**Background**

A firm that rents filming kit to sports clubs and event crews wants a battery-powered, auto-tracking pan-tilt camera mount. It stands on a tripod and keeps a person who wears an infrared beacon in the picture of an action camera or phone. Customers aren't trained: they lean on the camera, force the head round by hand and pack it away dirty.

**Goals**

- Carry 0.4 kg, with its centre of mass 30 mm above the camera foot. Phones are up to 160 mm long.
- Pan without end at 120 degrees a second. Tilt 120 degrees each way from level at 60 degrees a second.
- Keep its aim when the power is off.
- Run for 2 hours on a pack that changes without tools. Charge from a USB port within 4 hours.

**Constraints**

- Size with the head level: at most 135 mm long, 70 mm deep and 90 mm high. Mass: at most 450 g.
- Bear a hand leaning straight down on the camera with 100 N, and being turned by hand in both axes.
- Work outdoors in dust, grit and light rain.
- Top and bottom take the firm's slip-on sleeves. Each sleeve needs a flat tongue 23 mm wide and 3.8 mm thick, its tip 31 mm from the foot's middle. Each side has a round notch of 1.7 mm radius, 1.3 mm deep, 20 mm from that middle. Under the tongue, 5 mm stays free.
- The firm's workshop must be able to open it with hand tools.
- 1,000 a year. It is a middle-priced product: cost matters, but a failed rental costs more.
- The maker has a general machine shop with sheet-metal work, printing and assembly. Outside suppliers cast, mould, forge, cut gears, coat and make circuit boards.

The designer's answer:

## What the camera and the customer ask

The camera foot's face ends up 41.6 mm above the tilt axis, so the camera's centre lies about 72 mm from it. At 90 degrees of tilt it asks 0.4 × 9.81 × 0.072 = 0.283 N m. Reaching 60 deg/s in 0.1 s adds 0.4 × 0.072² × 10.5 = 0.02 N m.

Panning lifts nothing. With a phone tilted flat the inertia is about 0.0035 kg m², so reaching 120 deg/s in 0.1 s takes 0.07 N m, plus the drag of a seal.

The leaning hand puts 100 N on the middle of the camera's tongue, 20 mm from the pan axis: 2 N m of tipping moment.

## A barrel split between two axes

| Choice | Taken | Rejected, and why |
|---|---|---|
| Layout | Barrel on its side; the left half pans, the right half tilts about the barrel's axis | Cradle round the camera: it balances the load, but a 160 mm phone exceeds the 135 mm length |
| Pan motor | In the turning half, walking round a fixed wheel | Motor in the foot: its wires need a slip ring for endless pan |
| Gearing | Worm | Spur gears: they can run back under 0.283 N m, and then need a brake or a steady current |
| Motor's place | Beside the worm, joined by spur gears | In line: bearing, shaft and motor reach 10 + 9 + 31 = 50 mm from the wheel's middle; the depth limit allows 35 |
| Housings | Two deep cups that slide on along the barrel | Shells split lengthwise: long joints in the rain |

The barrel is 120 mm long and 59 mm across at the seam. The pan axis lies 16.3 mm left of the seam and the camera foot 19.2 mm right of it. The two tongues point across the seam in opposite directions.

## One drive unit, used twice

Both axes share bracket, worm, bearings and spur gears. The single-start worm has module 0.5 and a 6 mm pitch diameter, so its lead angle is atan(0.5/6) = 4.8 degrees. Two 3 × 7 × 3 ball bearings keep its thrust off the gearhead. I take 40% for the efficiency of worm and spur gears, an estimate to be tested.

| | Pan | Tilt |
|---|---|---|
| Gearmotor, 6 V | 30:1, 1,000 rpm, 0.014 N m rated | 50:1, 590 rpm, 0.021 N m rated |
| Spur gears, wheel | 22 to 20 teeth, 40 teeth | 22 to 20 teeth, 48 teeth |
| Free speed | 1,000 × 1.1 / 40 = 27.5 rpm = 165 deg/s | 590 × 1.1 / 48 = 13.5 rpm = 81 deg/s |
| Torque at the rating | 0.014 × 36.4 × 0.4 = 0.20 N m | 0.021 × 43.6 × 0.4 = 0.37 N m |
| Needed | 0.05 seal + 0.07 = 0.12 N m; 0.19 N m after a rest, when the seal sticks at about 0.12 | 0.283 + 0.02 = 0.30 N m |

## Letting a hand win

A worm that holds without power would lose its wheel's teeth to the first customer who forces it. Each wheel is therefore free on its shaft and clamped by a disc spring. It slips on a phenolic washer and on its own hub face. At a friction of 0.1:

- Pan: 380 N × 0.1 × (6.05 + 5.65 mm) = 0.44 N m.
- Tilt: 550 N × 0.1 × (8.05 + 6.8 mm) = 0.8 N m, or 11 N at the camera.

The plates under the springs are keyed to the shafts, so nothing slips under the springs. The pan's index magnet is keyed to the spindle and keeps its place through a slip. Tilt has a pin in an arc slot, 3 degrees past each end of its range.

## Where the 100 N goes

- Upper foot: it stands on the carrier's post. Even without that seat, its two M3 screws, 9 mm apart, would take at most 50 + 100 × 15.5 / 9 = 222 N each.
- Tilt shaft, 12 mm outside and 7.8 mm inside: 2.2 N m / 139 mm³ = 16 MPa.
- Pan bearings, 10 × 19 × 5, with centres 10 mm apart: 2 N m / 10 mm = 200 N each, against a static rating of about 0.8 kN.
- Lower tongue at its notches, with the load on the far side of the pan axis: 100 N × 40 mm / 49 mm³ = 82 MPa, about a third of 6061-T6's yield.

In both joints a spacer between the inner rings is as long as the shoulder between the outer ones. Its length and the shoulder's faces are each held to 0.02 mm either way, so that the clutch spring presses through the spacer and not through the balls. The three bands can still leave the spacer 0.06 mm short, so the bearings' end play must be checked against that.

## Keeping grit out of two different gaps

The pan joint has a greased O-ring of 1.5 mm cord, squeezed 15% in the boss. Tilt can't spare that drag. There the hub's rim and lip form a labyrinth with the head housing, with a 0.4 mm gap at the rim and a dust groove behind it.

## What each piece is made of

| Pieces | Material | Process | What it asks of the shape |
|---|---|---|---|
| Housings, rear cover, battery case, cap and bay | PC-ABS; outer skin painted | Injection moulding | Draft; 1.8 mm skin on the housings |
| Button, port cap | TPE | Injection moulding | Soft enough to press in |
| Window | Polycarbonate | Injection moulding | Polished tool, gate outside the view |
| Feet, frame, carrier, brackets | Aluminium 6061-T6 | Milled from bar | Few set-ups, cutter radii |
| Seam hub | Aluminium 6061-T6 | Turned, then milled | Seats reached from both ends |
| Spindle, tilt shaft, spacers, worms | Stainless steel 303 | Turned | Flats milled afterwards |
| Wheels | Phosphor bronze | Turned and hobbed | Straight rims without a throat |
| Pinions, bearing plugs | Brass | Turned; pinions hobbed | One chucking for the plug |
| Worm gears | Acetal | Injection moulding | Pin gate on the face |
| Clutch and index plates | Stainless steel 304 | Laser-cut | Flat, no bends |
| Light gasket | Foam | Die-cut | Plain ring |
| Boards | FR4 | Placed and reflowed, then coated with acrylic lacquer | Sockets where plugs can be reached; these, port and switch are masked |

At 1,000 a year the mouldings repay their tools. Die-cast chassis pieces wouldn't: their bearing seats need machining anyway. Steel would add about 31 g to the frame alone (6.0 cm³ × 5.2 g/cm³), so the chassis is aluminium.

Bearings, gearmotors with encoders, disc springs, seal, camera, cells and connectors are bought.

## Power, and six wires through the tilt shaft

Two 16340 cells hold 7.4 V × 0.8 Ah = 5.9 Wh. A mean draw of 2.9 W empties them in 2.04 h. The pack slides in from the back, a rib lets it in one way only, and a fingernail frees its latch.

Motor bridges and motion controller sit in the base; processor, tracking camera and charger sit in the head. Six wires join them through a PTFE sleeve in the tilt shaft. They twist between a grommet on the power board and a grip at the shaft's far end. No wire crosses the pan joint.

## Building it and opening it

1. The pan joint goes into the frame. The drive unit slides into mesh, and dowels fix its centres.
2. Battery bay and power board follow.
3. The tilt joint is built in the seam hub, then screwed to the frame with the harness through its shaft.
4. The carrier, with camera and main board, is screwed to the shaft. The head housing slides on, then upper foot, rear cover and the window with its gasket.
5. The base housing slides on, and the lower foot closes the pan side with one screw. The pack goes in last.

To open the base, take out the pack, the lower foot with its one screw, and two housing screws. To open the head, take off the rear cover, the upper foot and one housing screw; window and light gasket leave with the housing.

## Check against the brief

| Target | Verdict |
|---|---|
| 0.4 kg payload | To be tested: 0.37 N m against 0.30, on the estimated efficiency |
| Endless pan, 120 deg/s; tilt ±120 degrees, 60 deg/s | Ranges met in the joints, but at full tilt the middle of a 60 mm tall camera's top reaches 102 × 0.5 - 40 = 11 mm below the lower foot, and its edge further, so the tripod's head must be slim, which the firm has yet to confirm; speeds to be tested under load |
| Keeps its aim unpowered | To be tested: the worm alone needs a friction above about 0.08, and vibration works against it |
| 2 h running | To be tested: 2% in hand, nothing for aged cells, so the draw must fall or the cells hold more |
| Pack changed without tools | Met as drawn: no screw holds it, and a fingernail bends the latch by 0.7 - 0.15 = 0.55 mm; the latch's life over many changes is to be tested |
| Charge within 4 h | To be tested: 0.8 Ah / 0.26 A = 3.1 h, plus the taper at the end; the charger's set parts must be checked against its data sheet |
| 135 × 70 × 90 mm | Met: 120 × 62 × 82 mm, with the lower tongue at its worst angle |
| 450 g | Met on estimate: the aim is 340 g, the pieces add up to about 380 g; to be weighed |
| 100 N hand load | Missed at the end of a long phone, otherwise to be tested: with the head level and the hand over the tongue's middle, the pieces above hold it by calculation. At the end of a 160 mm phone it puts 100 N × 100 mm / 10 mm = 1,000 N on each pan bearing, above the rating, so these must be larger or further apart. With the head tilted over, the clutch slips at about 11 N; at the stop the pin then takes (6.0 - 0.8 N m) / 22.9 mm = 227 N, and the post, 1 mm thick on each side of it, has to be calculated for that |
| Turned by hand | To be tested: slip torque depends on the grease |
| Dust and grit | To be tested at the joints; missed at the pack, whose opening has no gasket. One must close off both the opening and the latch's slot; its place, and the latch's hold against its push, have to be worked out |
| Light rain | Missed: the latch's slot is open and the housings aren't watertight. Both boards are coated against water that passes the seams; once the pack's gasket is in, motors and sockets must be tested under spray |
| Sleeves | Tongue and notches met as given. As drawn, at least 5 mm is free under both tongues, also when the window's rim passes the lower one, but the upper has only 0.05 mm to spare: the tolerances of foot, carrier and moulded boss must be added up, and the hub made taller to suit. The upper foot's hub is 8.6 mm tall for this, which leaves 8.6 + 0.25 - 3.8 = 5.05 mm over the boss's rim; a hub of 6.2 mm would leave 2.65 mm there and save tilting only 0.01 N m |
| Opened with hand tools | Met for the base; to be tested for the head. The light gasket is stuck to the window, since on the camera it would stand in the housing's opening and keep it from sliding. The bonded pane passes the lens with 28.6 - 26.4 = 2.2 mm to spare, so only the 3 mm foam rubs, by 0.8 mm; whether it slides over the lens's edge without catching must be tried |
| Middle price | Not costed: pieces, tools and assembly must be priced at 1,000 a year before release |

The model that follows still lacks the pack's gasket, and a pan bearing pair that bears a hand at the end of a long phone. I won't release it until both are in, since they answer constraints of the brief.

design.py (build123d, millimetres) builds the pieces and their assembly, and ends with product, the parts list, where each made piece names the folder of its shop programs. Its other words: bodies: what moves as one, the first standing still; joins: how the copies of a body hold; joints: a tree, each at 0 in the pose drawn; flexible: thin and springy; couples: gears, screws, belts and cables; cables: drawn only; order: each copy with the way it comes from, and how far; show: about six seconds of the product at work; stands: false if it is held, hung or bolted down; mounted: what a wall, door or bench holds; yearly: how many are made in a year; spec: the ratings, loads, sizes and flows of such a product; drives: what moves each axis; tools: tool points with their payload; tolerances: datums, sizes and fits that matter, by piece. Part 1 of 3:

FILE: design.py
"""Auto-tracking camera mount: a pan-tilt barrel that follows an infrared beacon.

Housings and chassis are drawn in barrel coordinates: the origin is the middle of the seam,
x is the tilt axis, the window looks along -y. All that lies inside
"""

import functools
import math

from build123d import *


# ---- Skeleton
AXIS_Z = 40  # tilt axis above the lower foot's face
PAN_X = -16.3  # pan axis from the seam
TOP_X = 19.2  # upper foot from the seam
TILT_RANGE = 120  # each way
TILT_STOP = TILT_RANGE + 3

# ---- Barrel
HALF = 60
BARREL_R = 29.5
CROWN, CROWN_X = 420, -5  # radius of the flank's arc, and where it is highest
DOME = 60  # radius of the ends
EDGE = 5.5
WALL = 1.8
SEAM = 0.75  # from the middle of the seam to each housing
DRAFT = 1
BOSS_R, BOSS_BLEND = 12.3, 3
BOSS_BORE = 20.1
TOP_BOSS, LOW_BOSS = 32.75, 31  # rims of the bosses from the tilt axis
TOP_CONE, LOW_CONE = 13, 30
WINDOW_X, WINDOW_A, WINDOW_B = 23.3, 12, 7.3
WINDOW_Y = -30.1  # outer face
WINDOW_T, WINDOW_LEDGE = 1.5, 1
RIM_ROWS = [(-0.2, 1.1), (-0.05, 1.8), (0.4, 2.3), (1.2, 2.7), (2.4, 3), (3.8, 3.3), (5.4, 3.6)]  # behind the pane's face, beyond its edge
RIM_BLEND = 1.5
LIGHT_X, LIGHT_Z, LIGHT_D = 40.7, -12.8, 1.5

# ---- Feet
FOOT_R = 12.1
UPPER_H, LOWER_H = 8.6, 8.3  # each leaves the sleeve 5 mm between tongue and boss
UPPER_Z = TOP_BOSS + 0.25  # the upper foot stands on the carrier, clear of the housing
PAN_GAP = AXIS_Z - LOW_BOSS - LOWER_H
TONGUE_L, TONGUE_W, TONGUE_T = 31, 23, 3.8  # length from the hub's middle
TONGUE_CORNER, TONGUE_EDGE = 5, 1.6
NOTCH_X, NOTCH_R, NOTCH_DEPTH = 20, 1.7, 1.3

# ---- Back of the housings
COVER_X0, COVER_X1, COVER_Z, COVER_CORNER, COVER_LEDGE = 8.5, 47, 21.5, 5, 1.3
COVER_Y, COVER_FLARE = 17.5, 25  # where the cover has its named height; its top and bottom edges flare by that angle
COVER_PLAY = 0.12
COVER_SEAT = 21  # under the screw heads
BUTTON_X, BUTTON_D, BUTTON_SEAT = 20, 8, 26
PORT_X, PORT_W, PORT_L, PORT_LIP, PORT_LIP_T = 39, 9, 13, 0.8, 0.7
BASE_SCREWS = [(-31, 27.6), (-36.5, 27.1)]  # underneath: x, and their heads below the tilt axis
HEAD_SCREWS = [(30.5, 27.6)]
SPIGOT_D = 19.7  # of both feet, in the bosses
TANG_W, TANG_T, TANG_END = 18.5, 6, 14
TANG_SCREWS = [(TOP_X + side * 4.5, 17.3) for side in (-1, 1)]  # x, z
SEAL_CORD, SEAL_GROOVE, SEAL_STRETCH = 1.5, 2, 0.05  # the ring is squeezed 15%
RELIEF_X, RELIEF_R, RELIEF_W = -23.5, 27.4, 24  # lets the frame's hub into the base housing

# ---- Gearing
MODULE, BACKLASH = 0.5, 0.05
PAN_TEETH, TILT_TEETH, GEAR_TEETH, PINION_TEETH = 40, 48, 20, 22
WHEEL_W, SPUR_W, GEAR_HUB_D, GEAR_L = 4, 2.5, 5.5, 4.5
PINION_HUB_D, PINION_L, PINION_BORE, SET_SCREW_Z = 8, 5.8, 3.02, 4.2
WORM_D, WORM_L, LEAD = 6, 9, math.pi * MODULE  # pitch diameter; one start, right hand
LEAD_ANGLE = math.degrees(math.atan(MODULE / WORM_D))  # under 5 degrees: it locks itself
PAN_CENTRES, TILT_CENTRES = [(MODULE * teeth + WORM_D) / 2 for teeth in (PAN_TEETH, TILT_TEETH)]
SHAFT_D, SHAFT_FLAT, PRESS = 3, 2.5, 0.03
GEAR_BORE_BAND = [-0.04, 0.03]  # keeps the moulded gear tight on the worm

# ---- Drive unit: y along the worm, x toward the wheel, z toward the motor
MOTOR_ANGLE = 75
MOTOR_X, MOTOR_Z = [MODULE * (GEAR_TEETH + PINION_TEETH) / 2 * f(math.radians(MOTOR_ANGLE)) for f in (math.cos, math.sin)]
MOTOR_W, MOTOR_H, MOTOR_GEARS, MOTOR_CAN, MOTOR_L, MOTOR_SHAFT_L = 12, 10, 9, 15, 31, 9  # high-power N20 with encoder
MOTOR_FACE, MOTOR_HOLES, MOTOR_PILOT, MOTOR_SINK = 10, 9, 4.03, 3
BRACKET_W, BRACKET_END, BRACKET_TAIL, BRACKET_FOOT, BRACKET_BASE, CHEEK_TOP = 9.6, 11.5, -15, 6, 3.5, 4.8
BRACKET_RELIEF = 11.2  # about the pan axis; it clears the frame's hub and both wheels
BRACKET_SCREWS, BRACKET_DOWELS = [[(x, side * y) for side in (-1, 1)] for x, y in ((-2.5, 5.7), (2.9, 9))]  # x, y
PIN_D, PIN_L, PIN_IN, PIN_HOLE = 2, 6, 1.8, 2.5  # the dowels are m6, tight in their reamed holes; how far they and their looser holes go into the bracket
WORM_OUTSIDE, WORM_BEARING_W, WORM_SHOULDER_D, WORM_LIP_D = 7, 3, 4.2, 5.8  # bearing 683
CHEEK_Y = 7
WORM_SEAT = CHEEK_Y + WORM_BEARING_W
PLUG_D, PLUG_PITCH, PLUG_NOSE, PLUG_RECESS, PLUG_KEY = 8, 1, 1.5, 0.5, 4
SPUR_Y = 12.2

# ---- Pan joint
BEARING_W, SEAT_TIGHT, TIGHT = 5, 0.01, 0.02  # seats of bearings and of dowels are that much under size
SHOULDER_BAND = 0.02  # plus or minus, on both joints' shoulders and spacers, whose lengths must agree
PAN_BORE, PAN_OUTSIDE = 10, 19  # bearing 6800
PAN_BEARING_Z = (-25, -15)
PAN_SHOULDER = PAN_BEARING_Z[1] + BEARING_W
PAN_WORM_X, PAN_WORM_Z, PAN_WHEEL_TOP = PAN_X - PAN_CENTRES, -6.8, 1.5  # the wheel's face above the worm's axis
LINING_T, CLUTCH_PLAY, CLUTCH_TRAVEL, NUT_PITCH, NUT_T = 0.5, 0.2, 1.4, 0.75, 2  # of both clutches; the flats run on past each plate by that travel
PAN_NUT_D, PAN_NUT_Z, PAN_NUT_AF, PAN_THREAD_END = 8, -4.3, 10, -5.6
PAN_CLUTCH_D, PAN_PLATE_T, PAN_DISC_T, PAN_DISC_H = 16, 1.21, 0.6, 0.75  # disc spring B 16, 1.05 high when free: 380 N
INDEX_D, INDEX_T, FINGER_W = 12, 0.61, 4.6
PAN_CLUTCH_Z = PAN_NUT_Z - INDEX_T - PAN_DISC_H - PAN_PLATE_T - LINING_T
SPINDLE_TOP, SPINDLE_STEP, SPINDLE_END, SPINDLE_EDGE = -2.1, PAN_SHOULDER - 0.7, -26.6, 0.3
COLLAR_D, SPINDLE_HEAD_D, SPINDLE_HEAD_T = 12.6, 14, 1.2
PAN_FLAT, FOOT_FLAT, KEY_DEPTH = 3.2, 5.5, 1.1  # flats from the axis
PAN_SEAL_D, PAN_SEAL_Z = 17.5, -29.2
MAGNET_D, MAGNET_T, MAGNET_HOLE, MAGNET_R = 3, 1, 3.1, 7.4
FRAME_W, FRAME_TAIL, FRAME_BOTTOM, FRAME_TOP = 23, PAN_WORM_X - BRACKET_W / 2, -21.8, PAN_WORM_Z - BRACKET_FOOT
PAN_HUB_D, PAN_LIP_D = 22, 17
KEEL_W, KEEL_CORNER = 6.8, 5
NECK_Z, NECK_SCREW, NECK_DOWEL, DOWEL_DEPTH = -17.3, 4.5, 9, 6
SWITCH_X, SWITCH_Z, SWITCH_LEAN, SWITCH_L = -6.8, -15, 36, 14.4  # the index switch: its screw, and its board beyond that

# ---- Tilt joint
TILT_BORE, TILT_OUTSIDE = 12, 21  # bearing 6801
TILT_WORM_X = -2.5
FLOOR_X0, FLOOR_X1 = TILT_WORM_X + BRACKET_FOOT, 7
RIM_R, RIM_X0, RIM_X1 = 29.15, 0.15 - SEAM, SEAM - 0.4  # the bright line in the seam
SKIRT_X, SKIRT_R, SKIRT_INSIDE, LIP_R = -3.75, 27.5, 25.5, 27.1
TRAP_D, TRAP_X0, TRAP_X1 = 52.5, 4.2, 6.2  # a groove in the lip, which catches the dust that enters the seam
TILT_HUB_D, TILT_HUB_END, TILT_LIP_D = 26, 25.5, 18.6
TILT_BEARING_X = (FLOOR_X0, TILT_HUB_END - BEARING_W)
SPOT_D, SPOT_DEPTH = 4.5, 0.5
STOP_D, STOP_L, STOP_Y, STOP_Z, STOP_SLOT, STOP_DEPTH = 2.5, 10, -5.25, 22.3, 3.4, 2
DOWEL_D, DOWEL_L, VANE_R, VANE_GAP = 2.5, 8, 19.8, 3.4
SHAFT_END, SHAFT_BORE, SHAFT_COLLAR_D, SHAFT_NOSE = -5.7, 7.8, 14.6, 3  # the harness's six-way plug passes the bore
LINER_BORE, LINER_L, WIRE_D, HARNESS_D, GRIP_D, GRIP_L = 6.8, 32, 0.7, 2.1, 8.8, 5
FLANGE_D, FLANGE_X0, FLANGE_X1, FLANGE_PCD = 26, 26, 28.5, 19
FLANGE_SCREWS = [(FLANGE_PCD / 2 * math.cos(math.radians(a)), FLANGE_PCD / 2 * math.sin(math.radians(a))) for a in (90, 210, 330)]  # y, z
CLUTCH_X, WEB_D, WEB_T = 0.3, 22.4, 2
TILT_CLUTCH_D, TILT_PLATE_T, TILT_DISC_T, TILT_DISC_H = 20, 1.9, 0.8, 1.07  # disc spring B 20, 1.35 high when free: 550 N
PLATE_FLAT, FLAT_X0, FLAT_X1, THREAD_END = 5.2, -1.4, CLUTCH_X - LINING_T + CLUTCH_TRAVEL, -2.3  # two flats, from the axis
NUT_D, NUT_AF = 10, 12
NUT_X = CLUTCH_X - LINING_T - TILT_PLATE_T - TILT_DISC_H

# ---- Head
CARRIER_X0, CARRIER_X1, CARRIER_BORE, CARRIER_CORNER = 12.5, 32.5, 27.4, 3
POST_T, POST_TOP, POST_X0, POST_STEP = 4.5, 24.8, 9.3, 14.3  # the wall that takes the upper foot
CAMERA_Y, CAMERA_SIZE, CAMERA_SCREW, LENS_Y, LENS_D = -15.6, 20, 8, -26.4, 10
SINK_Y, RAIL_Y, RAIL_Z0, RAIL_Z1 = 15.6, 18, 9, 13.5
HOME_Z, HOME_SCREW_X = -17, 19
LOBE_W, LOBE_Z = 7, -25.5
GASKET_D, GASKET_HOLE, GASKET_T = 12, 6, 3
FORK_Y, FORK_T, FORK_REACH, FORK_PLAY, FORK_DRAFT = 9, 1, 2, 0.1, 0.55  # the rib that holds the light pipe; it reaches that far past the pipe's axis

# ---- Boards
BOARD_T = 1.2
MAIN_X0, MAIN_X1, MAIN_H = 12.5, 51, 28
MAIN_BACK = RAIL_Y + BOARD_T
MAIN_SCREWS, COVER_SCREWS = [[(x, side * (RAIL_Z0 + RAIL_Z1) / 2) for side in (-1, 1)] for x in (15.5, 29)]  # x, z
CHIP_X, CHIP_SIZE, CHIP_H, PAD_T, SWITCH_H = 23, 7, 0.9, 2, 2.1
MAIN_SOCKETS = {"harness": (39, 9.5, 0, 6), "home": (37, -8.5, 0, 3)}  # x, z, turn, pins
FLAT_SOCKET_X = 46.5
POWER_X0, POWER_X1, POWER_Y0, POWER_Y1, POWER_Z = -33.8, -19, -18, 20.5, 13.5
POWER_TOP = POWER_Z + BOARD_T
POWER_SCREWS = [(-31, -11.2), (-31, 9.6)]  # x, y
POWER_SOCKETS = {"pan": (-25.6, -10.9, 90, 6), "tilt": (-25.6, 9.9, 90, 6), "harness": (-25.6, -0.5, 90, 7), "battery": (-30.9, -4.2, 90, 5), "index": (-30.9, 3.7, 90, 3)}  # x, y, turn, pins
GROMMET_X, GROMMET_Y, GROMMET_SLOT, GROMMET_NECK, GROMMET_D, GROMMET_FLANGE = -20.6, -3.5, 3.2, 3.6, 5, 0.8  # in a slot in the power board's edge
SOCKET_T, SOCKET_H, PLUG_H = 2.9, 4.3, 6.3  # JST SH, top entry

# ---- Battery
CELL_D, CELL_L, GUARD_T = 16.8, 34.5, 1.5  # two 16340 at their largest, on their protection board
PACK_X, PACK_FRONT, PACK_JOINT, PACK_WALL, PACK_R, PACK_PLAY, PACK_DRAFT = -45.2, -17.8, 16.6, 1, 9.8, 0.15, 0.5
PACK_NOSE, CAP_WALL, PACK_STEP, GLUE_LINE, KEY_W, KEY_H = 2.5, 1.2, 0.45, 0.05, 1.8, 1.2
MOUTH_EDGE = 0.4  # radius round the pack's opening
NAIL_R, NAIL_ANGLE = 20, 44  # a step in the end wall beside the pack: its floor from the tilt axis, and the angle between its flanks
PACK_STOP_X, PACK_STOP_Y, PACK_STOP_Z, GUIDE_Z, RIB_T = -44, PACK_FRONT - 0.4, 11, 6, 1.2
CONTACT_X, CONTACT_Y, CONTACT_PITCH = -41.5, PACK_FRONT - 0.6, 3
LATCH_W, LATCH_GAP, LATCH_T, LATCH_TIP, LATCH_BARB, LATCH_Y, LATCH_TOP = 8, 1.1, 1.3, 0.95, 0.7, 25.5, 28.1
LATCH_X = PACK_X + PACK_R + LATCH_GAP + LATCH_T  # the arm's outer face
SCOOP_L, SCOOP_DEPTH = 3, 0.85  # for the fingernail, beside the latch
BAY_WALL, BAY_Y0, BAY_Y1, BAY_Z, BAY_BOTTOM, BAY_END, BAY_FRONT = 1.1, -13.5, 11.9, 18.4, -21, -47, CONTACT_Y - 1.1
BAY_SCREWS, BAY_PEGS = [[(side * 9, z) for side in (-1, 1)] for z in (-16, -19.6)]  # y, z
PEG_D, PEG_L, PEG_HOLE, PEG_DEPTH, BAY_TAP = 2, 2, 2.1, 2.5, (4, 5)

CLEAR = {1.6: 1.8, 2: 2.4, 2.5: 2.9, 3: 3.4}  # clearance holes
TAP_DRILL = {2: 1.6, 2.5: 2.05, 3: 2.5}
TAP_DEPTH = {2: (4.5, 6), 2.5: (7.2, 9), 3: (9, None)}  # thread and drill, in blind holes

MIN = Align.CENTER, Align.CENTER, Align.MIN
MAX = Align.CENTER, Align.CENTER, Align.MAX


def back_plane(y):
    """A plane across y, seen from behind: sketch on it at (x, -z)."""
    return Plane((0, y, 0), x_dir=(1, 0, 0), z_dir=(0, 1, 0))


def ring(bore, outside, high):
    with BuildPart() as part:
        Cylinder(outside / 2, high, align=MIN)
        Cylinder(bore / 2, high, align=MIN, mode=Mode.SUBTRACT)
    return part.part


def bore(at, along, d, depth):
    """A drilled hole with its 118 degree point."""
    with BuildPart() as hole:
        with BuildSketch(Plane.XZ):
            Polygon((0, 0), (d / 2, 0), (d / 2, depth), (0, depth + 0.3 * d), align=None)
        revolve(axis=Axis.Z)
    return Plane(at, z_dir=along) * hole.part


def tapped(at, along, d, thread=None, drill=None):
    """A tapped hole: the thread at its major diameter, and the tap drill beyond it."""
    thread, drill = (thread, drill) if thread else TAP_DEPTH[d]
    return Solid.make_cylinder(d / 2, thread, Plane(at, z_dir=along)) + bore(at, along, TAP_DRILL[d], drill or thread)


# ================================================================ Skin


@functools.cache
def barrel(wall=0.0, side=1):
    """Half of the barrel, `wall` inside its skin, toward +x or -x. It starts a little across the seam."""
    with BuildPart() as half:
        with BuildSketch() as profile:
            with Locations((side * CROWN_X, BARREL_R - CROWN)):
                Circle(CROWN - wall)
            with Locations((side * (HALF - DOME), 0)):
                Circle(DOME - wall, mode=Mode.INTERSECT)
            with Locations((side * (HALF + CROWN_X + 1), HALF)):
                Rectangle(2 * HALF, 2 * HALF, mode=Mode.INTERSECT)
            fillet(profile.vertices().filter_by(lambda v: v.Y > 1 and side * v.X > HALF / 2), EDGE - wall)
        revolve(axis=Axis.X)
    return half.part


def boss(x, rim, cone, way):
    """The cone of a boss, whose rim lies `rim` from the tilt axis."""
    depth = rim - 23
    return Solid.make_cone(BOSS_R, BOSS_R + depth * math.tan(math.radians(cone)), depth, Plane((x, 0, way * rim), x_dir=(0, 1, 0), z_dir=(0, 0, -way)))


def window_plane(y):
    """A plane parallel to the pane; its normal points out of the barrel."""
    return Plane((WINDOW_X, y, 0), x_dir=(1, 0, 0), z_dir=(0, -1, 0))


@functools.cache
def head_skin():
    with BuildPart() as skin:
        add(barrel())
        add(boss(TOP_X, TOP_BOSS, TOP_CONE, 1))
        fillet(skin.edges(Select.NEW), BOSS_BLEND)
        for back, beyond in RIM_ROWS:
            with BuildSketch(window_plane(WINDOW_Y + back)):
                Ellipse(WINDOW_A + beyond, WINDOW_B + beyond)
        loft()
        fillet(skin.edges(Select.NEW).filter_by(lambda e: e.bounding_box().size.Z > 1), RIM_BLEND)
        split(bisect_by=Plane.YZ.offset(SEAM))
    return skin.part


@functools.cache
def base_skin():
    with BuildPart() as skin:
        add(barrel(side=-1))
        add(boss(PAN_X, LOW_BOSS, LOW_CONE, -1))
        fillet(skin.edges(Select.NEW), BOSS_BLEND)
        split(bisect_by=Plane.YZ.offset(-SEAM), keep=Keep.BOTTOM)
    return skin.part


def hub_section(z, high, half_width, fullness):
    """A level of a foot's hub. Its back follows an arc from the rim to the flat face; its front stands upright."""
    crest = high + 0.1
    arc = (FOOT_R**2 + crest**2) / (2 * crest)
    back = math.sqrt(arc**2 - (arc - crest + z) ** 2)
    widest = -2 * (z / high) ** 3
    points = []
    for k in range(24):
        c, s = math.cos(math.radians(15 * k)), math.sin(math.radians(15 * k))
        r = 1 if c > 0 else (abs(c) ** fullness + abs(s) ** fullness) ** (-1 / fullness)
        points.append((widest + r * c * (back - widest if c > 0 else FOOT_R + widest + 0.1 * z), r * s * half_width, z))
    return Wire([Edge.make_spline(points, periodic=True, parameters=list(range(25)))])


@functools.cache
def foot_skin(high):
    """Domed hub and notched tongue. The hub's rim lies on z = 0, and the tongue points to -x."""
    shoulder, half_width = high - TONGUE_EDGE, TONGUE_W / 2 + 0.12
    levels = [(shoulder * f, FOOT_R + (half_width - FOOT_R) * f, 2 + 0.3 * math.sin(math.pi * f)) for f in (0, 0.25, 0.5, 0.75)]
    levels += [(shoulder + TONGUE_EDGE * math.sin(a) / math.sin(1.3), half_width - TONGUE_EDGE * (1 - math.cos(a)), 2) for a in (0, 0.45, 0.9, 1.3)]
    with BuildPart() as foot:
        with BuildSketch(Plane.XY.offset(high)) as plan:
            with Locations((-2, 0)):
                Rectangle(TONGUE_L - 2, TONGUE_W, align=(Align.MAX, Align.CENTER))
            fillet(plan.vertices().group_by(Axis.X)[0], TONGUE_CORNER)
        extrude(amount=-TONGUE_T)
        fillet(foot.edges().filter_by(Plane.XY).filter_by(lambda e: e.center().X < -3), TONGUE_EDGE)
        with Locations(*[(-NOTCH_X, side * (TONGUE_W / 2 + NOTCH_R - NOTCH_DEPTH), 0) for side in (-1, 1)]):
            Cylinder(NOTCH_R, high, align=MIN, mode=Mode.SUBTRACT)
        add(Solid.make_loft([hub_section(z, high, w, n) for z, w, n in levels]))
    return foot.part


# ================================================================ Housings


def cover_prism(inset):
    """The rear cover's outline, drawn in by `inset`. Its ends have draft toward the back; top and bottom flare, so that they meet the skin steeply and leave no feather edge."""
    with BuildPart() as prism:
        for y in (BARREL_R / 3, BARREL_R):
            longer, higher = (y - BARREL_R) * math.tan(math.radians(DRAFT)), (y - COVER_Y) * math.tan(math.radians(COVER_FLARE))
            with BuildSketch(back_plane(y)):
                with Locations(((COVER_X0 + COVER_X1) / 2, 0)):
                    RectangleRounded(COVER_X1 - COVER_X0 + 2 * (longer - inset), 2 * (COVER_Z + higher - inset), COVER_CORNER - inset)
        loft(ruled=True)
    return prism.part


def pack_prism(inset, y0, y1, draft=PACK_DRAFT):
    """The pack's outline, drawn in by `inset`, from y0 to y1. It has its named size at the joint of case and cap."""
    r = PACK_R - inset + (y1 - PACK_JOINT) * math.tan(math.radians(draft))
    with BuildPart() as prism:
        with BuildSketch(back_plane(y1)):
            with Locations((PACK_X, 0)):
                SlotCenterToCenter(CELL_D, 2 * r, rotation=90)
        extrude(amount=y0 - y1, taper=draft)
    return prism.part


def pack_key(inset, y0, y1, draft=PACK_DRAFT):
    """A rib along one corner of the pack, so that it goes in one way only."""
    more = (y1 - PACK_JOINT) * math.tan(math.radians(draft)) - inset
    with BuildPart() as key:
        with BuildSketch(back_plane(y1)):
            with Locations(Pos(PACK_X, -CELL_D / 2) * Rot(0, 0, -45)):
                Rectangle(PACK_R + KEY_H + more, KEY_W + 2 * more, align=(Align.MIN, Align.CENTER))
        extrude(amount=y0 - y1, taper=draft)
    return key.part


def boss_bore(x, rim, way):
    """The bore of a boss, with half a degree of draft and a lead-in for the foot."""
    r, slope = BOSS_BORE / 2, math.tan(math.radians(0.6))
    with BuildPart() as core:
        with BuildSketch(Plane.XZ):
            Polygon((0, 0), (r + 0.3, 0), (r + slope, -0.7), (r - 9 * slope, -11), (0, -11), align=None)
        revolve(axis=Axis.Z)
    return Plane((x, 0, way * rim), x_dir=(0, 1, 0), z_dir=(0, 0, way)) * core.part


def belly_holes(places):
    """Countersunk holes for M2 screws from below."""
    with BuildPart() as pin:
        with BuildSketch(Plane.XZ):
            Polygon((0, -4), (2.4, -4), (2.28, 0), (1.2, 1.08), (1.15, 4), (0, 4), align=None)
        revolve(axis=Axis.Z)
    return [Pos(x, 0, -sink) * pin.part for x, sink in places]


def room(side, pad_x, pad_z, pad_w):
    """The inside of a housing. From pad_x on, a flat pad at the bottom takes the chassis."""
    with BuildPart() as inside:
        add(barrel(WALL, side))
        with BuildSketch(Plane.YZ.offset(pad_x)):
            with Locations((0, pad_z)):
                Rectangle(pad_w, 4, align=(Align.CENTER, Align.MAX))
        extrude(amount=side * 22, taper=-0.6, mode=Mode.SUBTRACT)
    return inside.part


def hub_relief():
    length = -SEAM - RELIEF_X
    with BuildPart() as relief:
        with Locations(Plane.YZ.offset(RELIEF_X)):
            Cone(RELIEF_R, RELIEF_R + length * math.tan(math.radians(0.55)), length, align=MIN)
        with BuildSketch(Plane.YZ.offset(RELIEF_X)):
            Rectangle(RELIEF_W, BARREL_R, align=(Align.CENTER, Align.MAX))
        extrude(amount=length, taper=-DRAFT, mode=Mode.INTERSECT)
    return relief.part


def pack_guides():
    """Two ribs on the end wall, along which the pack slides."""
    with BuildPart() as ribs:
        with BuildSketch(Plane.YZ.offset(PACK_X - PACK_R + 0.5)):
            with GridLocations(0, 2 * GUIDE_Z, 1, 2):
                Rectangle(2 * BARREL_R, RIB_T)
        extrude(amount=-PACK_R, taper=-0.6)
        add(pack_prism(-PACK_PLAY - 0.05, -2 * BARREL_R, 2 * BARREL_R), mode=Mode.SUBTRACT)
    return ribs.part


@functools.cache
def base_room():
    """Two ribs stop the pack, and take the thumb's push."""
    with BuildPart() as inside:
        add([room(-1, BASE_SCREWS[0][0] + 4, PAN_BEARING_Z[0] - 0.1, KEEL_W), hub_relief()])
        with BuildSketch(Plane.YZ.offset(PACK_STOP_X)):
            with Locations(*[(PACK_STOP_Y, side * PACK_STOP_Z) for side in (-1, 1)]):
                Rectangle(12, RIB_T, align=(Align.MAX, Align.CENTER))
        extrude(amount=-HALF - PACK_STOP_X, taper=-0.6, mode=Mode.SUBTRACT)
        add(pack_guides(), mode=Mode.SUBTRACT)
    return inside.part


def light_fork():
    """A rib in the corner of the end wall. Its notch holds the light pipe's far end over the LED."""
    notch = LIGHT_D + FORK_PLAY
    with BuildPart() as rib:
        with BuildSketch(Plane.YZ.offset(LIGHT_X - FORK_REACH)):
            with Locations((FORK_Y, LIGHT_Z + FORK_REACH)):
                Rectangle(FORK_T, BARREL_R / 2, align=(Align.CENTER, Align.MAX))
        extrude(amount=HALF - LIGHT_X, taper=-FORK_DRAFT)
        with BuildSketch(back_plane(FORK_Y)):
            with Locations((LIGHT_X, -LIGHT_Z)):
                Circle(notch / 2)
            with Locations((LIGHT_X - FORK_REACH / 2, -LIGHT_Z)):
                Trapezoid(notch + 2 * FORK_REACH * math.tan(math.radians(DRAFT)), FORK_REACH, 90 - DRAFT, rotation=-90)
        extrude(amount=FORK_T, both=True, mode=Mode.SUBTRACT)
    return rib.part


@functools.cache
def head_room():
    with BuildPart() as inside:
        add(room(1, FLANGE_X1 - 1, LOBE_Z - 0.04, LOBE_W))
        add(light_fork(), mode=Mode.SUBTRACT)
    return inside.part


def latch_notch(beyond):
    """The way of the latch's arm through the housing, `beyond` its outer face."""
    with BuildPart() as notch:
        with BuildSketch(back_plane(LATCH_Y - 2)):
            with Locations((LATCH_X + beyond, 0)):
                RectangleRounded(PACK_R, LATCH_W + 1.2, 0.4, align=(Align.MAX, Align.CENTER))
        extrude(amount=BARREL_R - LATCH_Y + 2, taper=-PACK_DRAFT)
    return notch.part


def nail_step():
    """Its flanks stand square to the skin, and its floor stays within the wall, which is shut behind it."""
    with BuildPart() as step:
        with BuildSketch(Plane.XY.rotated((-NAIL_ANGLE / 2, 0, 0))):
            with Locations((-HALF, NAIL_R)):
                Rectangle(HALF + PACK_X, BARREL_R - NAIL_R, align=Align.MIN)
        revolve(axis=Axis.X, revolution_arc=NAIL_ANGLE)
    return step.part


@functools.cache
def base_outside():
    """The base housing before it is hollowed."""
    with BuildPart() as solid:
        add(base_skin())
        add(pack_prism(-PACK_PLAY, 8, BARREL_R), mode=Mode.SUBTRACT)
        fillet(solid.edges(Select.NEW), MOUTH_EDGE)  # blunts the edge where the opening meets the skin at a slant
        add([pack_key(-PACK_PLAY, 8, BARREL_R), latch_notch(PACK_PLAY)], mode=Mode.SUBTRACT)
        add(latch_notch(SCOOP_L) - barrel(SCOOP_DEPTH, -1), mode=Mode.SUBTRACT)  # a fingernail presses the latch from here
        add(nail_step(), mode=Mode.SUBTRACT)  # and lifts the pack from here
    return solid.part


@functools.cache
def head_outside():
    """The head housing before it is hollowed."""
    with BuildPart() as solid:
        add(head_skin())
        for y0, y1, inset in ((WINDOW_Y - 1, WINDOW_Y + WINDOW_T, -0.05), (WINDOW_Y + 1, -20, WINDOW_LEDGE)):
            for y, wider in ((y0, (y1 - y0) * math.tan(math.radians(DRAFT))), (y1, 0)):
                with BuildSketch(window_plane(y)):
                    Ellipse(WINDOW_A - inset + wider, WINDOW_B - inset + wider)
            loft(mode=Mode.SUBTRACT)
        with Locations(Plane.XZ.offset(23) * Pos(LIGHT_X, LIGHT_Z)):
            Cone(LIGHT_D / 2 - 0.01, LIGHT_D / 2 + 0.09, 8, mode=Mode.SUBTRACT)
        add(cover_prism(COVER_LEDGE), mode=Mode.SUBTRACT)
        with BuildSketch(back_plane(BARREL_R), mode=Mode.PRIVATE) as notch:  # to lever the cover out; it clears the cover's gate
            with Locations((COVER_X0, 0)):
                RectangleRounded(1.6, 7, 0.6)
        add(cover_prism(0) + extrude(notch.sketch, amount=-3, taper=DRAFT, mode=Mode.PRIVATE) - barrel(WALL / 2), mode=Mode.SUBTRACT)
    return solid.part


def base_pins():
    return [boss_bore(PAN_X, LOW_BOSS, -1), *belly_holes(BASE_SCREWS)]


def head_pins():
    return [boss_bore(TOP_X, TOP_BOSS, 1), *belly_holes(HEAD_SCREWS)]


def make_base_housing():
    with BuildPart() as housing:
        add(base_outside())
        add([base_room(), *base_pins()], mode=Mode.SUBTRACT)
    return housing.part


def make_head_housing():
    with BuildPart() as housing:
        add(head_outside())
        add([head_room(), *head_pins()], mode=Mode.SUBTRACT)
    return housing.part


def port_prism(inset):
    with BuildPart() as prism:
        with BuildSketch(back_plane(BARREL_R)):
            with Locations((PORT_X, 0)):
                RectangleRounded(PORT_W - 2 * inset, PORT_L - 2 * inset, 2.5 - inset)
        extrude(amount=MAIN_BACK + 4 - BARREL_R, taper=DRAFT)
    return prism.part


def cover_pockets():
    """Screw wells, button hole and port, all drawn from outside."""
    pockets = [port_prism(0), Solid.make_cone(BUTTON_D / 2 - 0.02, BUTTON_D / 2 + 0.06, 5, back_plane(BUTTON_SEAT - 1).shift_origin((BUTTON_X, BUTTON_SEAT - 1, 0)))]
    for x, z in COVER_SCREWS:
        pockets.append(Solid.make_cone(2.2, 2.35, 8, Plane((x, COVER_SEAT, z), z_dir=(0, 1, 0))) + Solid.make_cone(1.15, 1.2, 3, Plane((x, MAIN_BACK - 0.5, z), z_dir=(0, 1, 0))))
    return pockets


def cover_bosses():
    posts = [Solid.make_cone(3.3, 3.45, 9, Plane((x, MAIN_BACK, z), z_dir=(0, 1, 0))) for x, z in COVER_SCREWS]
    collar = Solid.make_cone(BUTTON_D / 2 + 1.1, BUTTON_D / 2 + 1.2, 3, Plane((BUTTON_X, BUTTON_SEAT, 0), z_dir=(0, 1, 0)))
    return [post & barrel(WALL / 3) for post in (*posts, collar)]


def make_rear_cover():
    with BuildPart() as cover:
        add(cover_prism(COVER_PLAY) & barrel())
        add(barrel(WALL / 2), mode=Mode.SUBTRACT)
        add((cover_prism(COVER_LEDGE + 3 * COVER_PLAY) & barrel(WALL / 4)) - barrel(WALL))
        add(cover_bosses())
        add(cover_pockets(), mode=Mode.SUBTRACT)
        with BuildSketch(back_plane(BARREL_R), mode=Mode.PRIVATE) as notch:  # a fingernail gets under the port cap's lip
            with Locations((PORT_X, -PORT_L / 2 - PORT_LIP)):
                RectangleRounded(5, 5, 1.5)
        add(port_prism(-PORT_LIP - COVER_PLAY) + extrude(notch.sketch, amount=-6, taper=DRAFT, mode=Mode.PRIVATE) - barrel(PORT_LIP_T), mode=Mode.SUBTRACT)
    return cover.part


def make_window():
    """A flat pane, black to the eye and clear to infrared. It is drawn about its own middle, outer face up."""
    with BuildPart() as pane:
        for z, less in ((0, 0.03), (WINDOW_T, 0)):
            with BuildSketch(Plane.XY.offset(z)):
                Ellipse(WINDOW_A - less, WINDOW_B - less)
        loft()
    return pane.part


BUTTON_STEM = MAIN_BACK + SWITCH_H + 0.2 - BUTTON_SEAT
BUTTON_FOOT = MAIN_BACK - BUTTON_SEAT
BUTTON_PROFILE = [(0, 2.9), (3.6, 2.8), (4.05, 2.3), (4.1, 0), (5, 0), (5.02, -0.8), (4.5, -0.8), (4.4, BUTTON_FOOT), (3.7, BUTTON_FOOT), (3.1, 1.9), (1.25, 1.9), (1.15, BUTTON_STEM), (0, BUTTON_STEM)]


def make_button():
    """A rubber cup, trapped between board and cover. Its floor flexes, and its stem presses the switch."""
    with BuildPart() as button:
        with BuildSketch(Plane.XZ):
            Polygon(*BUTTON_PROFILE, align=None)
        revolve(axis=Axis.Z)
    return button.part


def port_cap_room():
    with BuildPart() as hollow:
        with BuildSketch(back_plane(MAIN_BACK + 3)):
            with Locations((PORT_X, 0)):
                RectangleRounded(PORT_W - 2, PORT_L - 2, 1.5)
        extrude(amount=6, taper=DRAFT)
        add(barrel(1), mode=Mode.INTERSECT)
    return hollow.part


def make_port_cap():
    with BuildPart() as cap:
        add(port_prism(-0.2) & barrel())
        add((port_prism(-PORT_LIP) & barrel()) - barrel(PORT_LIP_T))
        add(port_cap_room(), mode=Mode.SUBTRACT)
    return cap.part


def make_light_gasket():
    return ring(GASKET_HOLE, GASKET_D, GASKET_T)


# ================================================================ Feet


SPIGOT_L = UPPER_Z - POST_TOP


def make_upper_foot():
    """Its spigot stands on the carrier's post, and its tang lies against post and end plate."""
    with BuildPart() as foot:
        add(foot_skin(UPPER_H))
        Cylinder(SPIGOT_D / 2, SPIGOT_L, align=MAX)
        with BuildSketch():
            RectangleRounded(TANG_W, TANG_T, 1.5)
        extrude(amount=TANG_END - UPPER_Z)
        add([bore((x - TOP_X, TANG_T / 2, z - UPPER_Z), (0, -1, 0), CLEAR[3], TANG_T) for x, z in TANG_SCREWS], mode=Mode.SUBTRACT)
    return foot.part


FOOT_SEAT = AXIS_Z - LOWER_H + SPINDLE_END  # how far the spindle's seat lies from the hub's rim
FOOT_GROOVE = AXIS_Z - LOWER_H + PAN_SEAL_Z
FOOT_SINK = 0.6
FOOT_SINK_D = 6.72 + 2 * FOOT_SINK  # ISO 10642 M3


def make_lower_foot():
    with BuildPart() as foot:
        add(foot_skin(LOWER_H))
        Cylinder(SPIGOT_D / 2, FOOT_SEAT + KEY_DEPTH, align=MAX)
        with Locations((0, 0, -FOOT_GROOVE - SEAL_GROOVE / 2)):
            add(ring(PAN_SEAL_D + SEAL_STRETCH, SPIGOT_D + 1, SEAL_GROOVE), mode=Mode.SUBTRACT)
        with BuildSketch(Plane.XY.offset(-FOOT_SEAT)):  # takes the spindle's head, with reliefs at the flat
            Circle(SPINDLE_HEAD_D / 2 + 0.03)
            with Locations((-FOOT_FLAT - 0.03, 0)):
                Rectangle(SPINDLE_HEAD_D, 2 * SPINDLE_HEAD_D, align=(Align.MIN, Align.CENTER), mode=Mode.INTERSECT)
            corner = math.sqrt((SPINDLE_HEAD_D / 2) ** 2 - FOOT_FLAT**2)
            with Locations(*[(1.2 - FOOT_FLAT, side * (corner - 0.5)) for side in (-1, 1)]):
                Circle(1.5)
        extrude(amount=-KEY_DEPTH, mode=Mode.SUBTRACT)
        with Locations((0, 0, LOWER_H)):
            CounterSinkHole(CLEAR[3] / 2, FOOT_SINK_D / 2, counter_sink_angle=90)
    return foot.part


# ================================================================ Chassis

STOP_R = math.hypot(STOP_Y, STOP_Z)
STOP_AT = math.degrees(math.atan2(STOP_Z, STOP_Y))
STOP_SWEEP = TILT_STOP - math.degrees((STOP_SLOT - STOP_D) / 2 / STOP_R)
TILT_BRACKET_SCREWS, TILT_BRACKET_DOWELS = [[(y, TILT_CENTRES - x) for x, y in places] for places in (BRACKET_SCREWS, BRACKET_DOWELS)]  # y, z
PAN_BRACKET_SCREWS, PAN_BRACKET_DOWELS = [[(PAN_WORM_X + x, y) for x, y in places] for places in (BRACKET_SCREWS, BRACKET_DOWELS)]  # x, y
PIN_GRIP = PIN_L - PIN_IN  # of a dowel in the frame; below that its hole is wider, for the punch
NECK_SCREWS, NECK_DOWELS = [[(side * y, NECK_Z) for side in (-1, 1)] for y in (NECK_SCREW, NECK_DOWEL)]  # y, z


def make_seam_hub():
    """The bell between the halves. Its rim is the bright line in the seam; rim and lip form a labyrinth with the head, and touch nothing.

    Its hub has a seat at each end for the tilt bearings, with a shoulder between them.
    """
    seat, hub, near, far = (TILT_OUTSIDE - SEAT_TIGHT) / 2, TILT_HUB_D / 2, TILT_BEARING_X[0] + BEARING_W, TILT_BEARING_X[1]
    with BuildPart() as bell:
        with BuildSketch(Plane.XY):
            Polygon(
                (SKIRT_X, SKIRT_INSIDE), (FLOOR_X0, SKIRT_INSIDE), (FLOOR_X0, seat + 0.3), (FLOOR_X0 + 0.3, seat), (near, seat), (near, TILT_LIP_D / 2), (far, TILT_LIP_D / 2), (far, seat),
                (TILT_HUB_END - 0.3, seat), (TILT_HUB_END, seat + 0.3), (TILT_HUB_END, hub), (FLOOR_X1, hub), (FLOOR_X1, LIP_R - 0.3), (FLOOR_X1 - 0.3, LIP_R),
                (RIM_X1, LIP_R), (RIM_X1, RIM_R), (RIM_X0, RIM_R), (RIM_X0, SKIRT_R), (SKIRT_X + 0.5, SKIRT_R), (SKIRT_X, SKIRT_R - 0.5), align=None)
        revolve(axis=Axis.X)
        with Locations(Plane.YZ.offset(TRAP_X0)):
            add(ring(TRAP_D, 2 * RIM_R, TRAP_X1 - TRAP_X0), mode=Mode.SUBTRACT)
        with BuildSketch(Plane.YZ.offset(FLOOR_X1)):
            Circle(STOP_R + STOP_SLOT / 2)
            Circle(STOP_R - STOP_SLOT / 2, mode=Mode.SUBTRACT)
            ends = [Vector(STOP_R, 0).rotate(Axis.Z, STOP_AT + side * STOP_SWEEP) for side in (-1, 1)]
            Polygon((0, 0), ends[1] * 3, ends[0] * 3, align=None, mode=Mode.SUBTRACT)
            with Locations(*ends):
                Circle(STOP_SLOT / 2)
        extrude(amount=-STOP_DEPTH, mode=Mode.SUBTRACT)
        with BuildSketch(Plane.YZ.offset(FLOOR_X1)):
            for places, d in ((TILT_BRACKET_SCREWS, CLEAR[2]), (TILT_BRACKET_DOWELS, PIN_D), (NECK_SCREWS, CLEAR[2.5]), ([*NECK_DOWELS, (0, -VANE_R)], DOWEL_D - TIGHT)):
                with Locations(*places):
                    Circle(d / 2)
        extrude(amount=FLOOR_X0 - FLOOR_X1, mode=Mode.SUBTRACT)
        with BuildSketch(Plane.YZ.offset(FLOOR_X1)):
            with Locations(*TILT_BRACKET_SCREWS):
                Circle(SPOT_D / 2)
        extrude(amount=-SPOT_DEPTH, mode=Mode.SUBTRACT)
    return bell.part


def frame_taps():
    """Place, direction, size, thread and drill depth of each tapped hole."""
    return [
        *[((FLOOR_X0, y, z), (-1, 0, 0), 2.5, *TAP_DEPTH[2.5]) for y, z in NECK_SCREWS],
        *[((FRAME_TAIL, y, z), (1, 0, 0), 2, *BAY_TAP) for y, z in BAY_SCREWS],
        *[((x, 0, PAN_BEARING_Z[0]), (0, 0, 1), 2, *TAP_DEPTH[2]) for x, _ in BASE_SCREWS],
        ((SWITCH_X, -FRAME_W / 2, SWITCH_Z), (0, 1, 0), 2, 4.5, 5.5),
    ]


def frame_blank():
    """The frame's outside, before its holes."""
    with BuildPart() as frame:
        with Locations((FRAME_TAIL, 0, FRAME_BOTTOM)):
            Box(FLOOR_X0 - FRAME_TAIL, FRAME_W, FRAME_TOP - FRAME_BOTTOM, align=(Align.MIN, Align.CENTER, Align.MIN))
        with Locations((PAN_X, 0, PAN_BEARING_Z[0])):
            Cylinder(PAN_HUB_D / 2, PAN_SHOULDER - PAN_BEARING_Z[0], align=MIN)
        with BuildSketch(Plane.XY.offset(PAN_BEARING_Z[0])) as keel:  # from the hub to the housing's screws
            with Locations((PAN_X, 0)):
                Circle(PAN_HUB_D / 2)
            SlotCenterPoint((BASE_SCREWS[0][0], 0), (BASE_SCREWS[1][0], 0), KEEL_W)
            fillet(keel.vertices().filter_by(lambda v: abs(math.hypot(v.X - PAN_X, v.Y) - PAN_HUB_D / 2) < 0.01 and v.X < PAN_X), KEEL_CORNER)
        extrude(amount=FRAME_BOTTOM - PAN_BEARING_Z[0])
    return frame.part


def make_frame():
    with BuildPart() as frame:
        add(frame_blank())
        with Locations((PAN_X, 0, PAN_BEARING_Z[0]), Pos(PAN_X, 0, PAN_SHOULDER) * Rot(180, 0, 0)):  # a seat from each end, with a shoulder between them
            Cylinder((PAN_OUTSIDE - SEAT_TIGHT) / 2, BEARING_W, align=MIN, mode=Mode.SUBTRACT)
            Cone(PAN_OUTSIDE / 2 + 0.3, PAN_OUTSIDE / 2 - 0.2, 0.5, align=MIN, mode=Mode.SUBTRACT)
            Cylinder(PAN_LIP_D / 2, 2 * BEARING_W, align=MIN, mode=Mode.SUBTRACT)
        for places, d, depth in ((PAN_BRACKET_SCREWS, CLEAR[2], 10), (PAN_BRACKET_DOWELS, PIN_D, 10), (PAN_BRACKET_DOWELS, CLEAR[2], FRAME_TOP - FRAME_BOTTOM - PIN_GRIP)):
            add([bore((x, y, FRAME_BOTTOM), (0, 0, 1), d, depth) for x, y in places], mode=Mode.SUBTRACT)
        add([bore((FRAME_TAIL, y, z), (1, 0, 0), PEG_HOLE, PEG_DEPTH) for y, z in BAY_PEGS], mode=Mode.SUBTRACT)
        add([bore((FLOOR_X0, y, z), (-1, 0, 0), DOWEL_D + TIGHT, DOWEL_DEPTH) for y, z in NECK_DOWELS], mode=Mode.SUBTRACT)
        add([tapped(*hole) for hole in frame_taps()], mode=Mode.SUBTRACT)
    return frame.part


def carrier_taps():
    return [
        *[((x, RAIL_Y, z), (0, -1, 0), 2, *TAP_DEPTH[2]) for x, z in MAIN_SCREWS + COVER_SCREWS],
        *[((WINDOW_X, CAMERA_Y, side * CAMERA_SCREW), (0, 1, 0), 2, 6.5, 7.5) for side in (-1, 1)],
        *[((x, -TANG_T / 2 - POST_T, z), (0, 1, 0), 3, POST_T + 1, POST_T + 2) for x, z in TANG_SCREWS],
        *[((x, 0, LOBE_Z), (0, 0, 1), 2, 5, 6.5) for x, _ in HEAD_SCREWS],
        ((HOME_SCREW_X, 0, HOME_Z), (0, 0, 1), 2, 4.5, 5.5),
    ]


def carrier_blank():
    """The carrier's outside, before its holes: an end plate, and a sleeve round the hub with a face for each thing that it carries."""
    post0, post1, side = -TANG_T / 2 - POST_T, -TANG_T / 2, CAMERA_SIZE / 2 + 0.5
    hollow = [(post0, RAIL_Z1 + 0.3), (10, -RAIL_Z1), (SINK_Y, 2.5 - RAIL_Z0), (SINK_Y, RAIL_Z0 - 2.5)]
    with BuildPart() as carrier:
        with BuildSketch(Plane.YZ.offset(CARRIER_X0)) as section:
            Polygon(
                (post1, RAIL_Z1), (post1, POST_TOP), (post0, POST_TOP), hollow[0], (CAMERA_Y, side), (CAMERA_Y, -side), (-LOBE_W / 2, HOME_Z), (LOBE_W / 2, HOME_Z), hollow[1],
                (RAIL_Y, -RAIL_Z1), (RAIL_Y, -RAIL_Z0), hollow[2], hollow[3], (RAIL_Y, RAIL_Z0), (RAIL_Y, RAIL_Z1), align=None)
            fillet([v for v in section.vertices() if any(math.dist((v.X, v.Y), p) < 0.01 for p in hollow)], CARRIER_CORNER)
        extrude(amount=CARRIER_X1 - CARRIER_X0)
        with BuildSketch(Plane.YZ.offset(CARRIER_X0)):  # room for the hub, and for the foot's tang
            Circle(CARRIER_BORE / 2)
            with Locations((post1, 0)):
                Rectangle(10, POST_TOP, align=Align.MIN)
        extrude(amount=FLANGE_X1 - CARRIER_X0, mode=Mode.SUBTRACT)
        with BuildSketch(Plane.YZ.offset(FLANGE_X1)) as ends:  # the lobe for the housing's screw, and a gusset behind the post
            Polygon((-LOBE_W / 2, LOBE_Z), (LOBE_W / 2, LOBE_Z), (RAIL_Y, -RAIL_Z1), (0, -RAIL_Z0), (CAMERA_Y, -side), align=None)
            Polygon((post1, RAIL_Z1), (RAIL_Y, RAIL_Z1), (post1, POST_TOP), align=None)
        extrude(amount=CARRIER_X1 - FLANGE_X1)
        with BuildSketch(Plane.YZ.offset(POST_X0)):  # lengthens the foot's seat, and holds the stop pin close to its slot
            Polygon((post0, POST_STEP), (post1, POST_STEP), (post1, POST_TOP), (post0, POST_TOP), align=None)
        extrude(amount=CARRIER_X0 - POST_X0)
    return carrier.part


STOP_X = FLOOR_X1 - STOP_DEPTH + 0.4
STOP_HOLE = STOP_X + STOP_L - POST_X0 + 1


def make_head_carrier():
    with BuildPart() as carrier:
        add(carrier_blank())
        with BuildSketch(Plane.YZ.offset(FLANGE_X1)):
            Circle(TILT_BORE / 2)
            with Locations(*FLANGE_SCREWS):
                Circle(CLEAR[2] / 2)
        extrude(amount=CARRIER_X1 - FLANGE_X1, mode=Mode.SUBTRACT)
        with Locations(Plane.YZ.offset(FLANGE_X1)):
            Cone(TILT_BORE / 2 + 0.5, TILT_BORE / 2, 0.5, align=MIN, mode=Mode.SUBTRACT)
        add(bore((POST_X0, STOP_Y, STOP_Z), (1, 0, 0), STOP_D - TIGHT, STOP_HOLE), mode=Mode.SUBTRACT)
        add([tapped(*hole) for hole in carrier_taps()], mode=Mode.SUBTRACT)
    return carrier.part


MOTOR_SCREWS = [(MOTOR_X + side * MOTOR_HOLES / 2, MOTOR_Z) for side in (-1, 1)]  # x, z


def bracket_blank():
    half = BRACKET_W / 2
    with BuildPart() as bracket:
        with Locations((0, BRACKET_TAIL, -BRACKET_FOOT)):
            Box(BRACKET_W, BRACKET_END - BRACKET_TAIL, BRACKET_FOOT + CHEEK_TOP, align=(Align.CENTER, Align.MIN, Align.MIN))
        with Locations((0, 0, BRACKET_BASE - BRACKET_FOOT)):
            Box(BRACKET_W, 2 * CHEEK_Y, 20, align=MIN, mode=Mode.SUBTRACT)
        with Locations((PAN_CENTRES, 0, 0)):
            Cylinder(BRACKET_RELIEF, 20, mode=Mode.SUBTRACT)
        with Locations((-half, MOTOR_FACE, CHEEK_TOP)):
            Box(half + MOTOR_X + MOTOR_W / 2 + 1, BRACKET_END - MOTOR_FACE, MOTOR_Z + MOTOR_H / 2 - CHEEK_TOP, align=Align.MIN)
    return bracket.part


def make_motor_bracket():
    """A fork with a tall cheek for the motor. The worm slides in with both its bearings from the tail, up to a shoulder."""
    with BuildPart() as bracket:
        add(bracket_blank())
        with Locations(back_plane(BRACKET_TAIL)):
            Cylinder((WORM_OUTSIDE + SEAT_TIGHT) / 2, WORM_SEAT - BRACKET_TAIL, align=MIN, mode=Mode.SUBTRACT)
            Cylinder(PLUG_D / 2, -WORM_SEAT - BRACKET_TAIL, align=MIN, mode=Mode.SUBTRACT)  # M8 x 1
        with BuildSketch(Plane.XZ):
            Circle(WORM_LIP_D / 2)
            with Locations((MOTOR_X, MOTOR_Z)):
                Circle(MOTOR_PILOT / 2)
            with Locations(*MOTOR_SCREWS):
                Circle(CLEAR[1.6] / 2)
        extrude(amount=-BRACKET_END, mode=Mode.SUBTRACT)
        with Locations(*[back_plane(BRACKET_END) * Pos(x, -z) for x, z in MOTOR_SCREWS]):
            Cone(0, MOTOR_SINK / 2, MOTOR_SINK / 2, align=MAX, mode=Mode.SUBTRACT)
        with Locations(*[(x, y, -BRACKET_FOOT) for x, y in BRACKET_SCREWS]):
            Cylinder(1, BRACKET_FOOT, align=MIN, mode=Mode.SUBTRACT)  # M2
        add([bore((x, y, -BRACKET_FOOT), (0, 0, 1), PIN_D + TIGHT, PIN_HOLE) for x, y in BRACKET_DOWELS], mode=Mode.SUBTRACT)
    return bracket.part


# ================================================================ Shafts and gears


PAN_FLAT_Z = PAN_CLUTCH_Z + LINING_T - CLUTCH_TRAVEL

def make_pan_spindle():
    """Its top has a flat for clutch plate and index plate, and an M8 x 0.75 thread for the nut."""
    r, top, bearing = PAN_BORE / 2, PAN_NUT_D / 2, PAN_BEARING_Z[0]
    with BuildPart() as spindle:
        with BuildSketch(Plane.XZ):
            Polygon(
                (0, SPINDLE_END), (SPINDLE_HEAD_D / 2 - SPINDLE_EDGE, SPINDLE_END), (SPINDLE_HEAD_D / 2, SPINDLE_END + SPINDLE_EDGE), (SPINDLE_HEAD_D / 2, SPINDLE_END + SPINDLE_HEAD_T),
                (COLLAR_D / 2, SPINDLE_END + SPINDLE_HEAD_T), (COLLAR_D / 2, bearing), (r, bearing), (r, SPINDLE_STEP - SPINDLE_EDGE), (r - SPINDLE_EDGE, SPINDLE_STEP),
                (top, SPINDLE_STEP), (top, SPINDLE_TOP - SPINDLE_EDGE), (top - SPINDLE_EDGE, SPINDLE_TOP), (0, SPINDLE_TOP), align=None)
        revolve(axis=Axis.Z)
        for flat, z0, z1 in ((PAN_FLAT, PAN_FLAT_Z, SPINDLE_TOP), (FOOT_FLAT, SPINDLE_END, bearing)):
            with Locations((flat, 0, z0)):
                Box(5, SPINDLE_HEAD_D, z1 - z0, align=(Align.MIN, Align.CENTER, Align.MIN), mode=Mode.SUBTRACT)
        add(tapped((0, 0, SPINDLE_END), (0, 0, 1), 3, TAP_DEPTH[3][0], SPINDLE_TOP - SPINDLE_END), mode=Mode.SUBTRACT)
    return spindle.part


def make_tilt_shaft():
    """Hollow for the harness. Its small end has two flats for the clutch plate, and an M10 x 0.75 thread for the nut."""
    r, inside, bearing, nose = TILT_BORE / 2, SHAFT_BORE / 2, TILT_BEARING_X[1] + BEARING_W, FLANGE_X1 + SHAFT_NOSE
    with BuildPart() as shaft:
        with BuildSketch(Plane.XY):
            Polygon(
                (SHAFT_END + 0.2, inside), (nose - 0.4, inside), (nose, inside + 0.4), (nose, r - 0.32), (nose - 0.3, r - 0.02), (FLANGE_X1, r - 0.02), (FLANGE_X1, FLANGE_D / 2), (FLANGE_X0, FLANGE_D / 2),
                (FLANGE_X0, SHAFT_COLLAR_D / 2), (bearing, SHAFT_COLLAR_D / 2), (bearing, r), (FLAT_X0 + 0.3, r), (FLAT_X0, r - 0.3), (FLAT_X0, NUT_D / 2),
                (SHAFT_END + 0.4, NUT_D / 2), (SHAFT_END, NUT_D / 2 - 0.4), (SHAFT_END, inside + 0.2), align=None)
        revolve(axis=Axis.X)
        with Locations(*[(FLAT_X1, 0, side * (PLATE_FLAT + 1)) for side in (-1, 1)]):
            Box(FLAT_X1 - FLAT_X0, TILT_BORE, 2, align=(Align.MAX, Align.CENTER, Align.CENTER), mode=Mode.SUBTRACT)
        with BuildSketch(Plane.YZ.offset(FLANGE_X0)):
            with Locations(*FLANGE_SCREWS):
                Circle(1)  # M2
        extrude(amount=FLANGE_X1 - FLANGE_X0, mode=Mode.SUBTRACT)
    return shaft.part


SPACER_PLAY = 0.1  # the spacers lie between the inner rings, so that no clutch presses through the balls
PAN_SPACER, TILT_SPACER = [(d + SPACER_PLAY, collar, b - a - BEARING_W) for d, collar, (a, b) in ((PAN_BORE, COLLAR_D, PAN_BEARING_Z), (TILT_BORE, SHAFT_COLLAR_D, TILT_BEARING_X))]


def make_pan_spacer():
    return ring(*PAN_SPACER)


def make_tilt_spacer():
    return ring(*TILT_SPACER)


def gear_outline(teeth, z=0.0, turn=0.0):
    """Involute teeth of 20 degrees, with a tooth on +x before it is turned."""
    pitch = MODULE * teeth / 2
    base, root, tip = pitch * math.cos(math.radians(20)), pitch - 1.25 * MODULE, pitch + MODULE

    def half(r):
        roll = math.acos(min(base / r, 1))
        return (LEAD / 2 - BACKLASH) / (2 * pitch) + math.tan(math.radians(20)) - math.radians(20) - math.tan(roll) + roll

    def at(r, angle):
        return r * math.cos(angle), r * math.sin(angle), z

    edges, step, middle = [], 2 * math.pi / teeth, (root + tip) / 2
    for k in range(teeth):
        a = k * step + turn
        edges += [
            Edge.make_three_point_arc(*[at(r, a - half(r)) for r in (root, middle, tip)]),
            Edge.make_three_point_arc(at(tip, a - half(tip)), at(tip, a), at(tip, a + half(tip))),
            Edge.make_three_point_arc(*[at(r, a + half(r)) for r in (tip, middle, root)]),
            Edge.make_three_point_arc(at(root, a + half(root)), at(root, a + step / 2), at(root, a + step - half(root))),
        ]
    return Wire(edges)


def worm_wheel_rim(teeth, top):
    """Right-hand helical teeth at the worm's lead angle, with a gap on -x at z = 0. A straight hob cuts them, and they bed in to the worm; no throat"""
    twist = math.tan(math.radians(LEAD_ANGLE)) / (MODULE * teeth / 2)
    return Solid.make_loft([gear_outline(teeth, z, math.pi / teeth + z * twist) for z in (top - WHEEL_W, top)], ruled=True)


def d_bore(d, flat):
    with BuildSketch() as outline:
        Circle(d / 2)
        with Locations((flat, 0)):
            Rectangle(d, d, align=(Align.MIN, Align.CENTER), mode=Mode.SUBTRACT)
    return outline.sketch


WHEEL_PLAY, HOLLOW_PLAY, WHEEL_EDGE = 0.04, 0.4, 0.3
PAN_WHEEL_HUB, PAN_WHEEL_FLOOR = PAN_SHOULDER - PAN_WORM_Z, PAN_CLUTCH_Z - PAN_WORM_Z
TILT_WHEEL_HUB, TILT_WHEEL_FLOOR = TILT_WORM_X - TILT_BEARING_X[0], TILT_WORM_X - CLUTCH_X


def make_pan_wheel():
    """It is free on the spindle and is held by friction. The clutch lies in its hollow."""
    with BuildPart() as wheel:
        add(worm_wheel_rim(PAN_TEETH, PAN_WHEEL_TOP))
        Cylinder(COLLAR_D / 2, -PAN_WHEEL_HUB, align=MAX)
        Cylinder((PAN_NUT_D + WHEEL_PLAY) / 2, 20, mode=Mode.SUBTRACT)
        with Locations((0, 0, PAN_WHEEL_FLOOR)):
            Cylinder((PAN_CLUTCH_D + HOLLOW_PLAY) / 2, WHEEL_W, align=MIN, mode=Mode.SUBTRACT)
        with Locations((0, 0, PAN_WHEEL_HUB)):
            Cone(PAN_NUT_D / 2 + WHEEL_EDGE, PAN_NUT_D / 2, WHEEL_EDGE, align=MIN, mode=Mode.SUBTRACT)
    return wheel.part
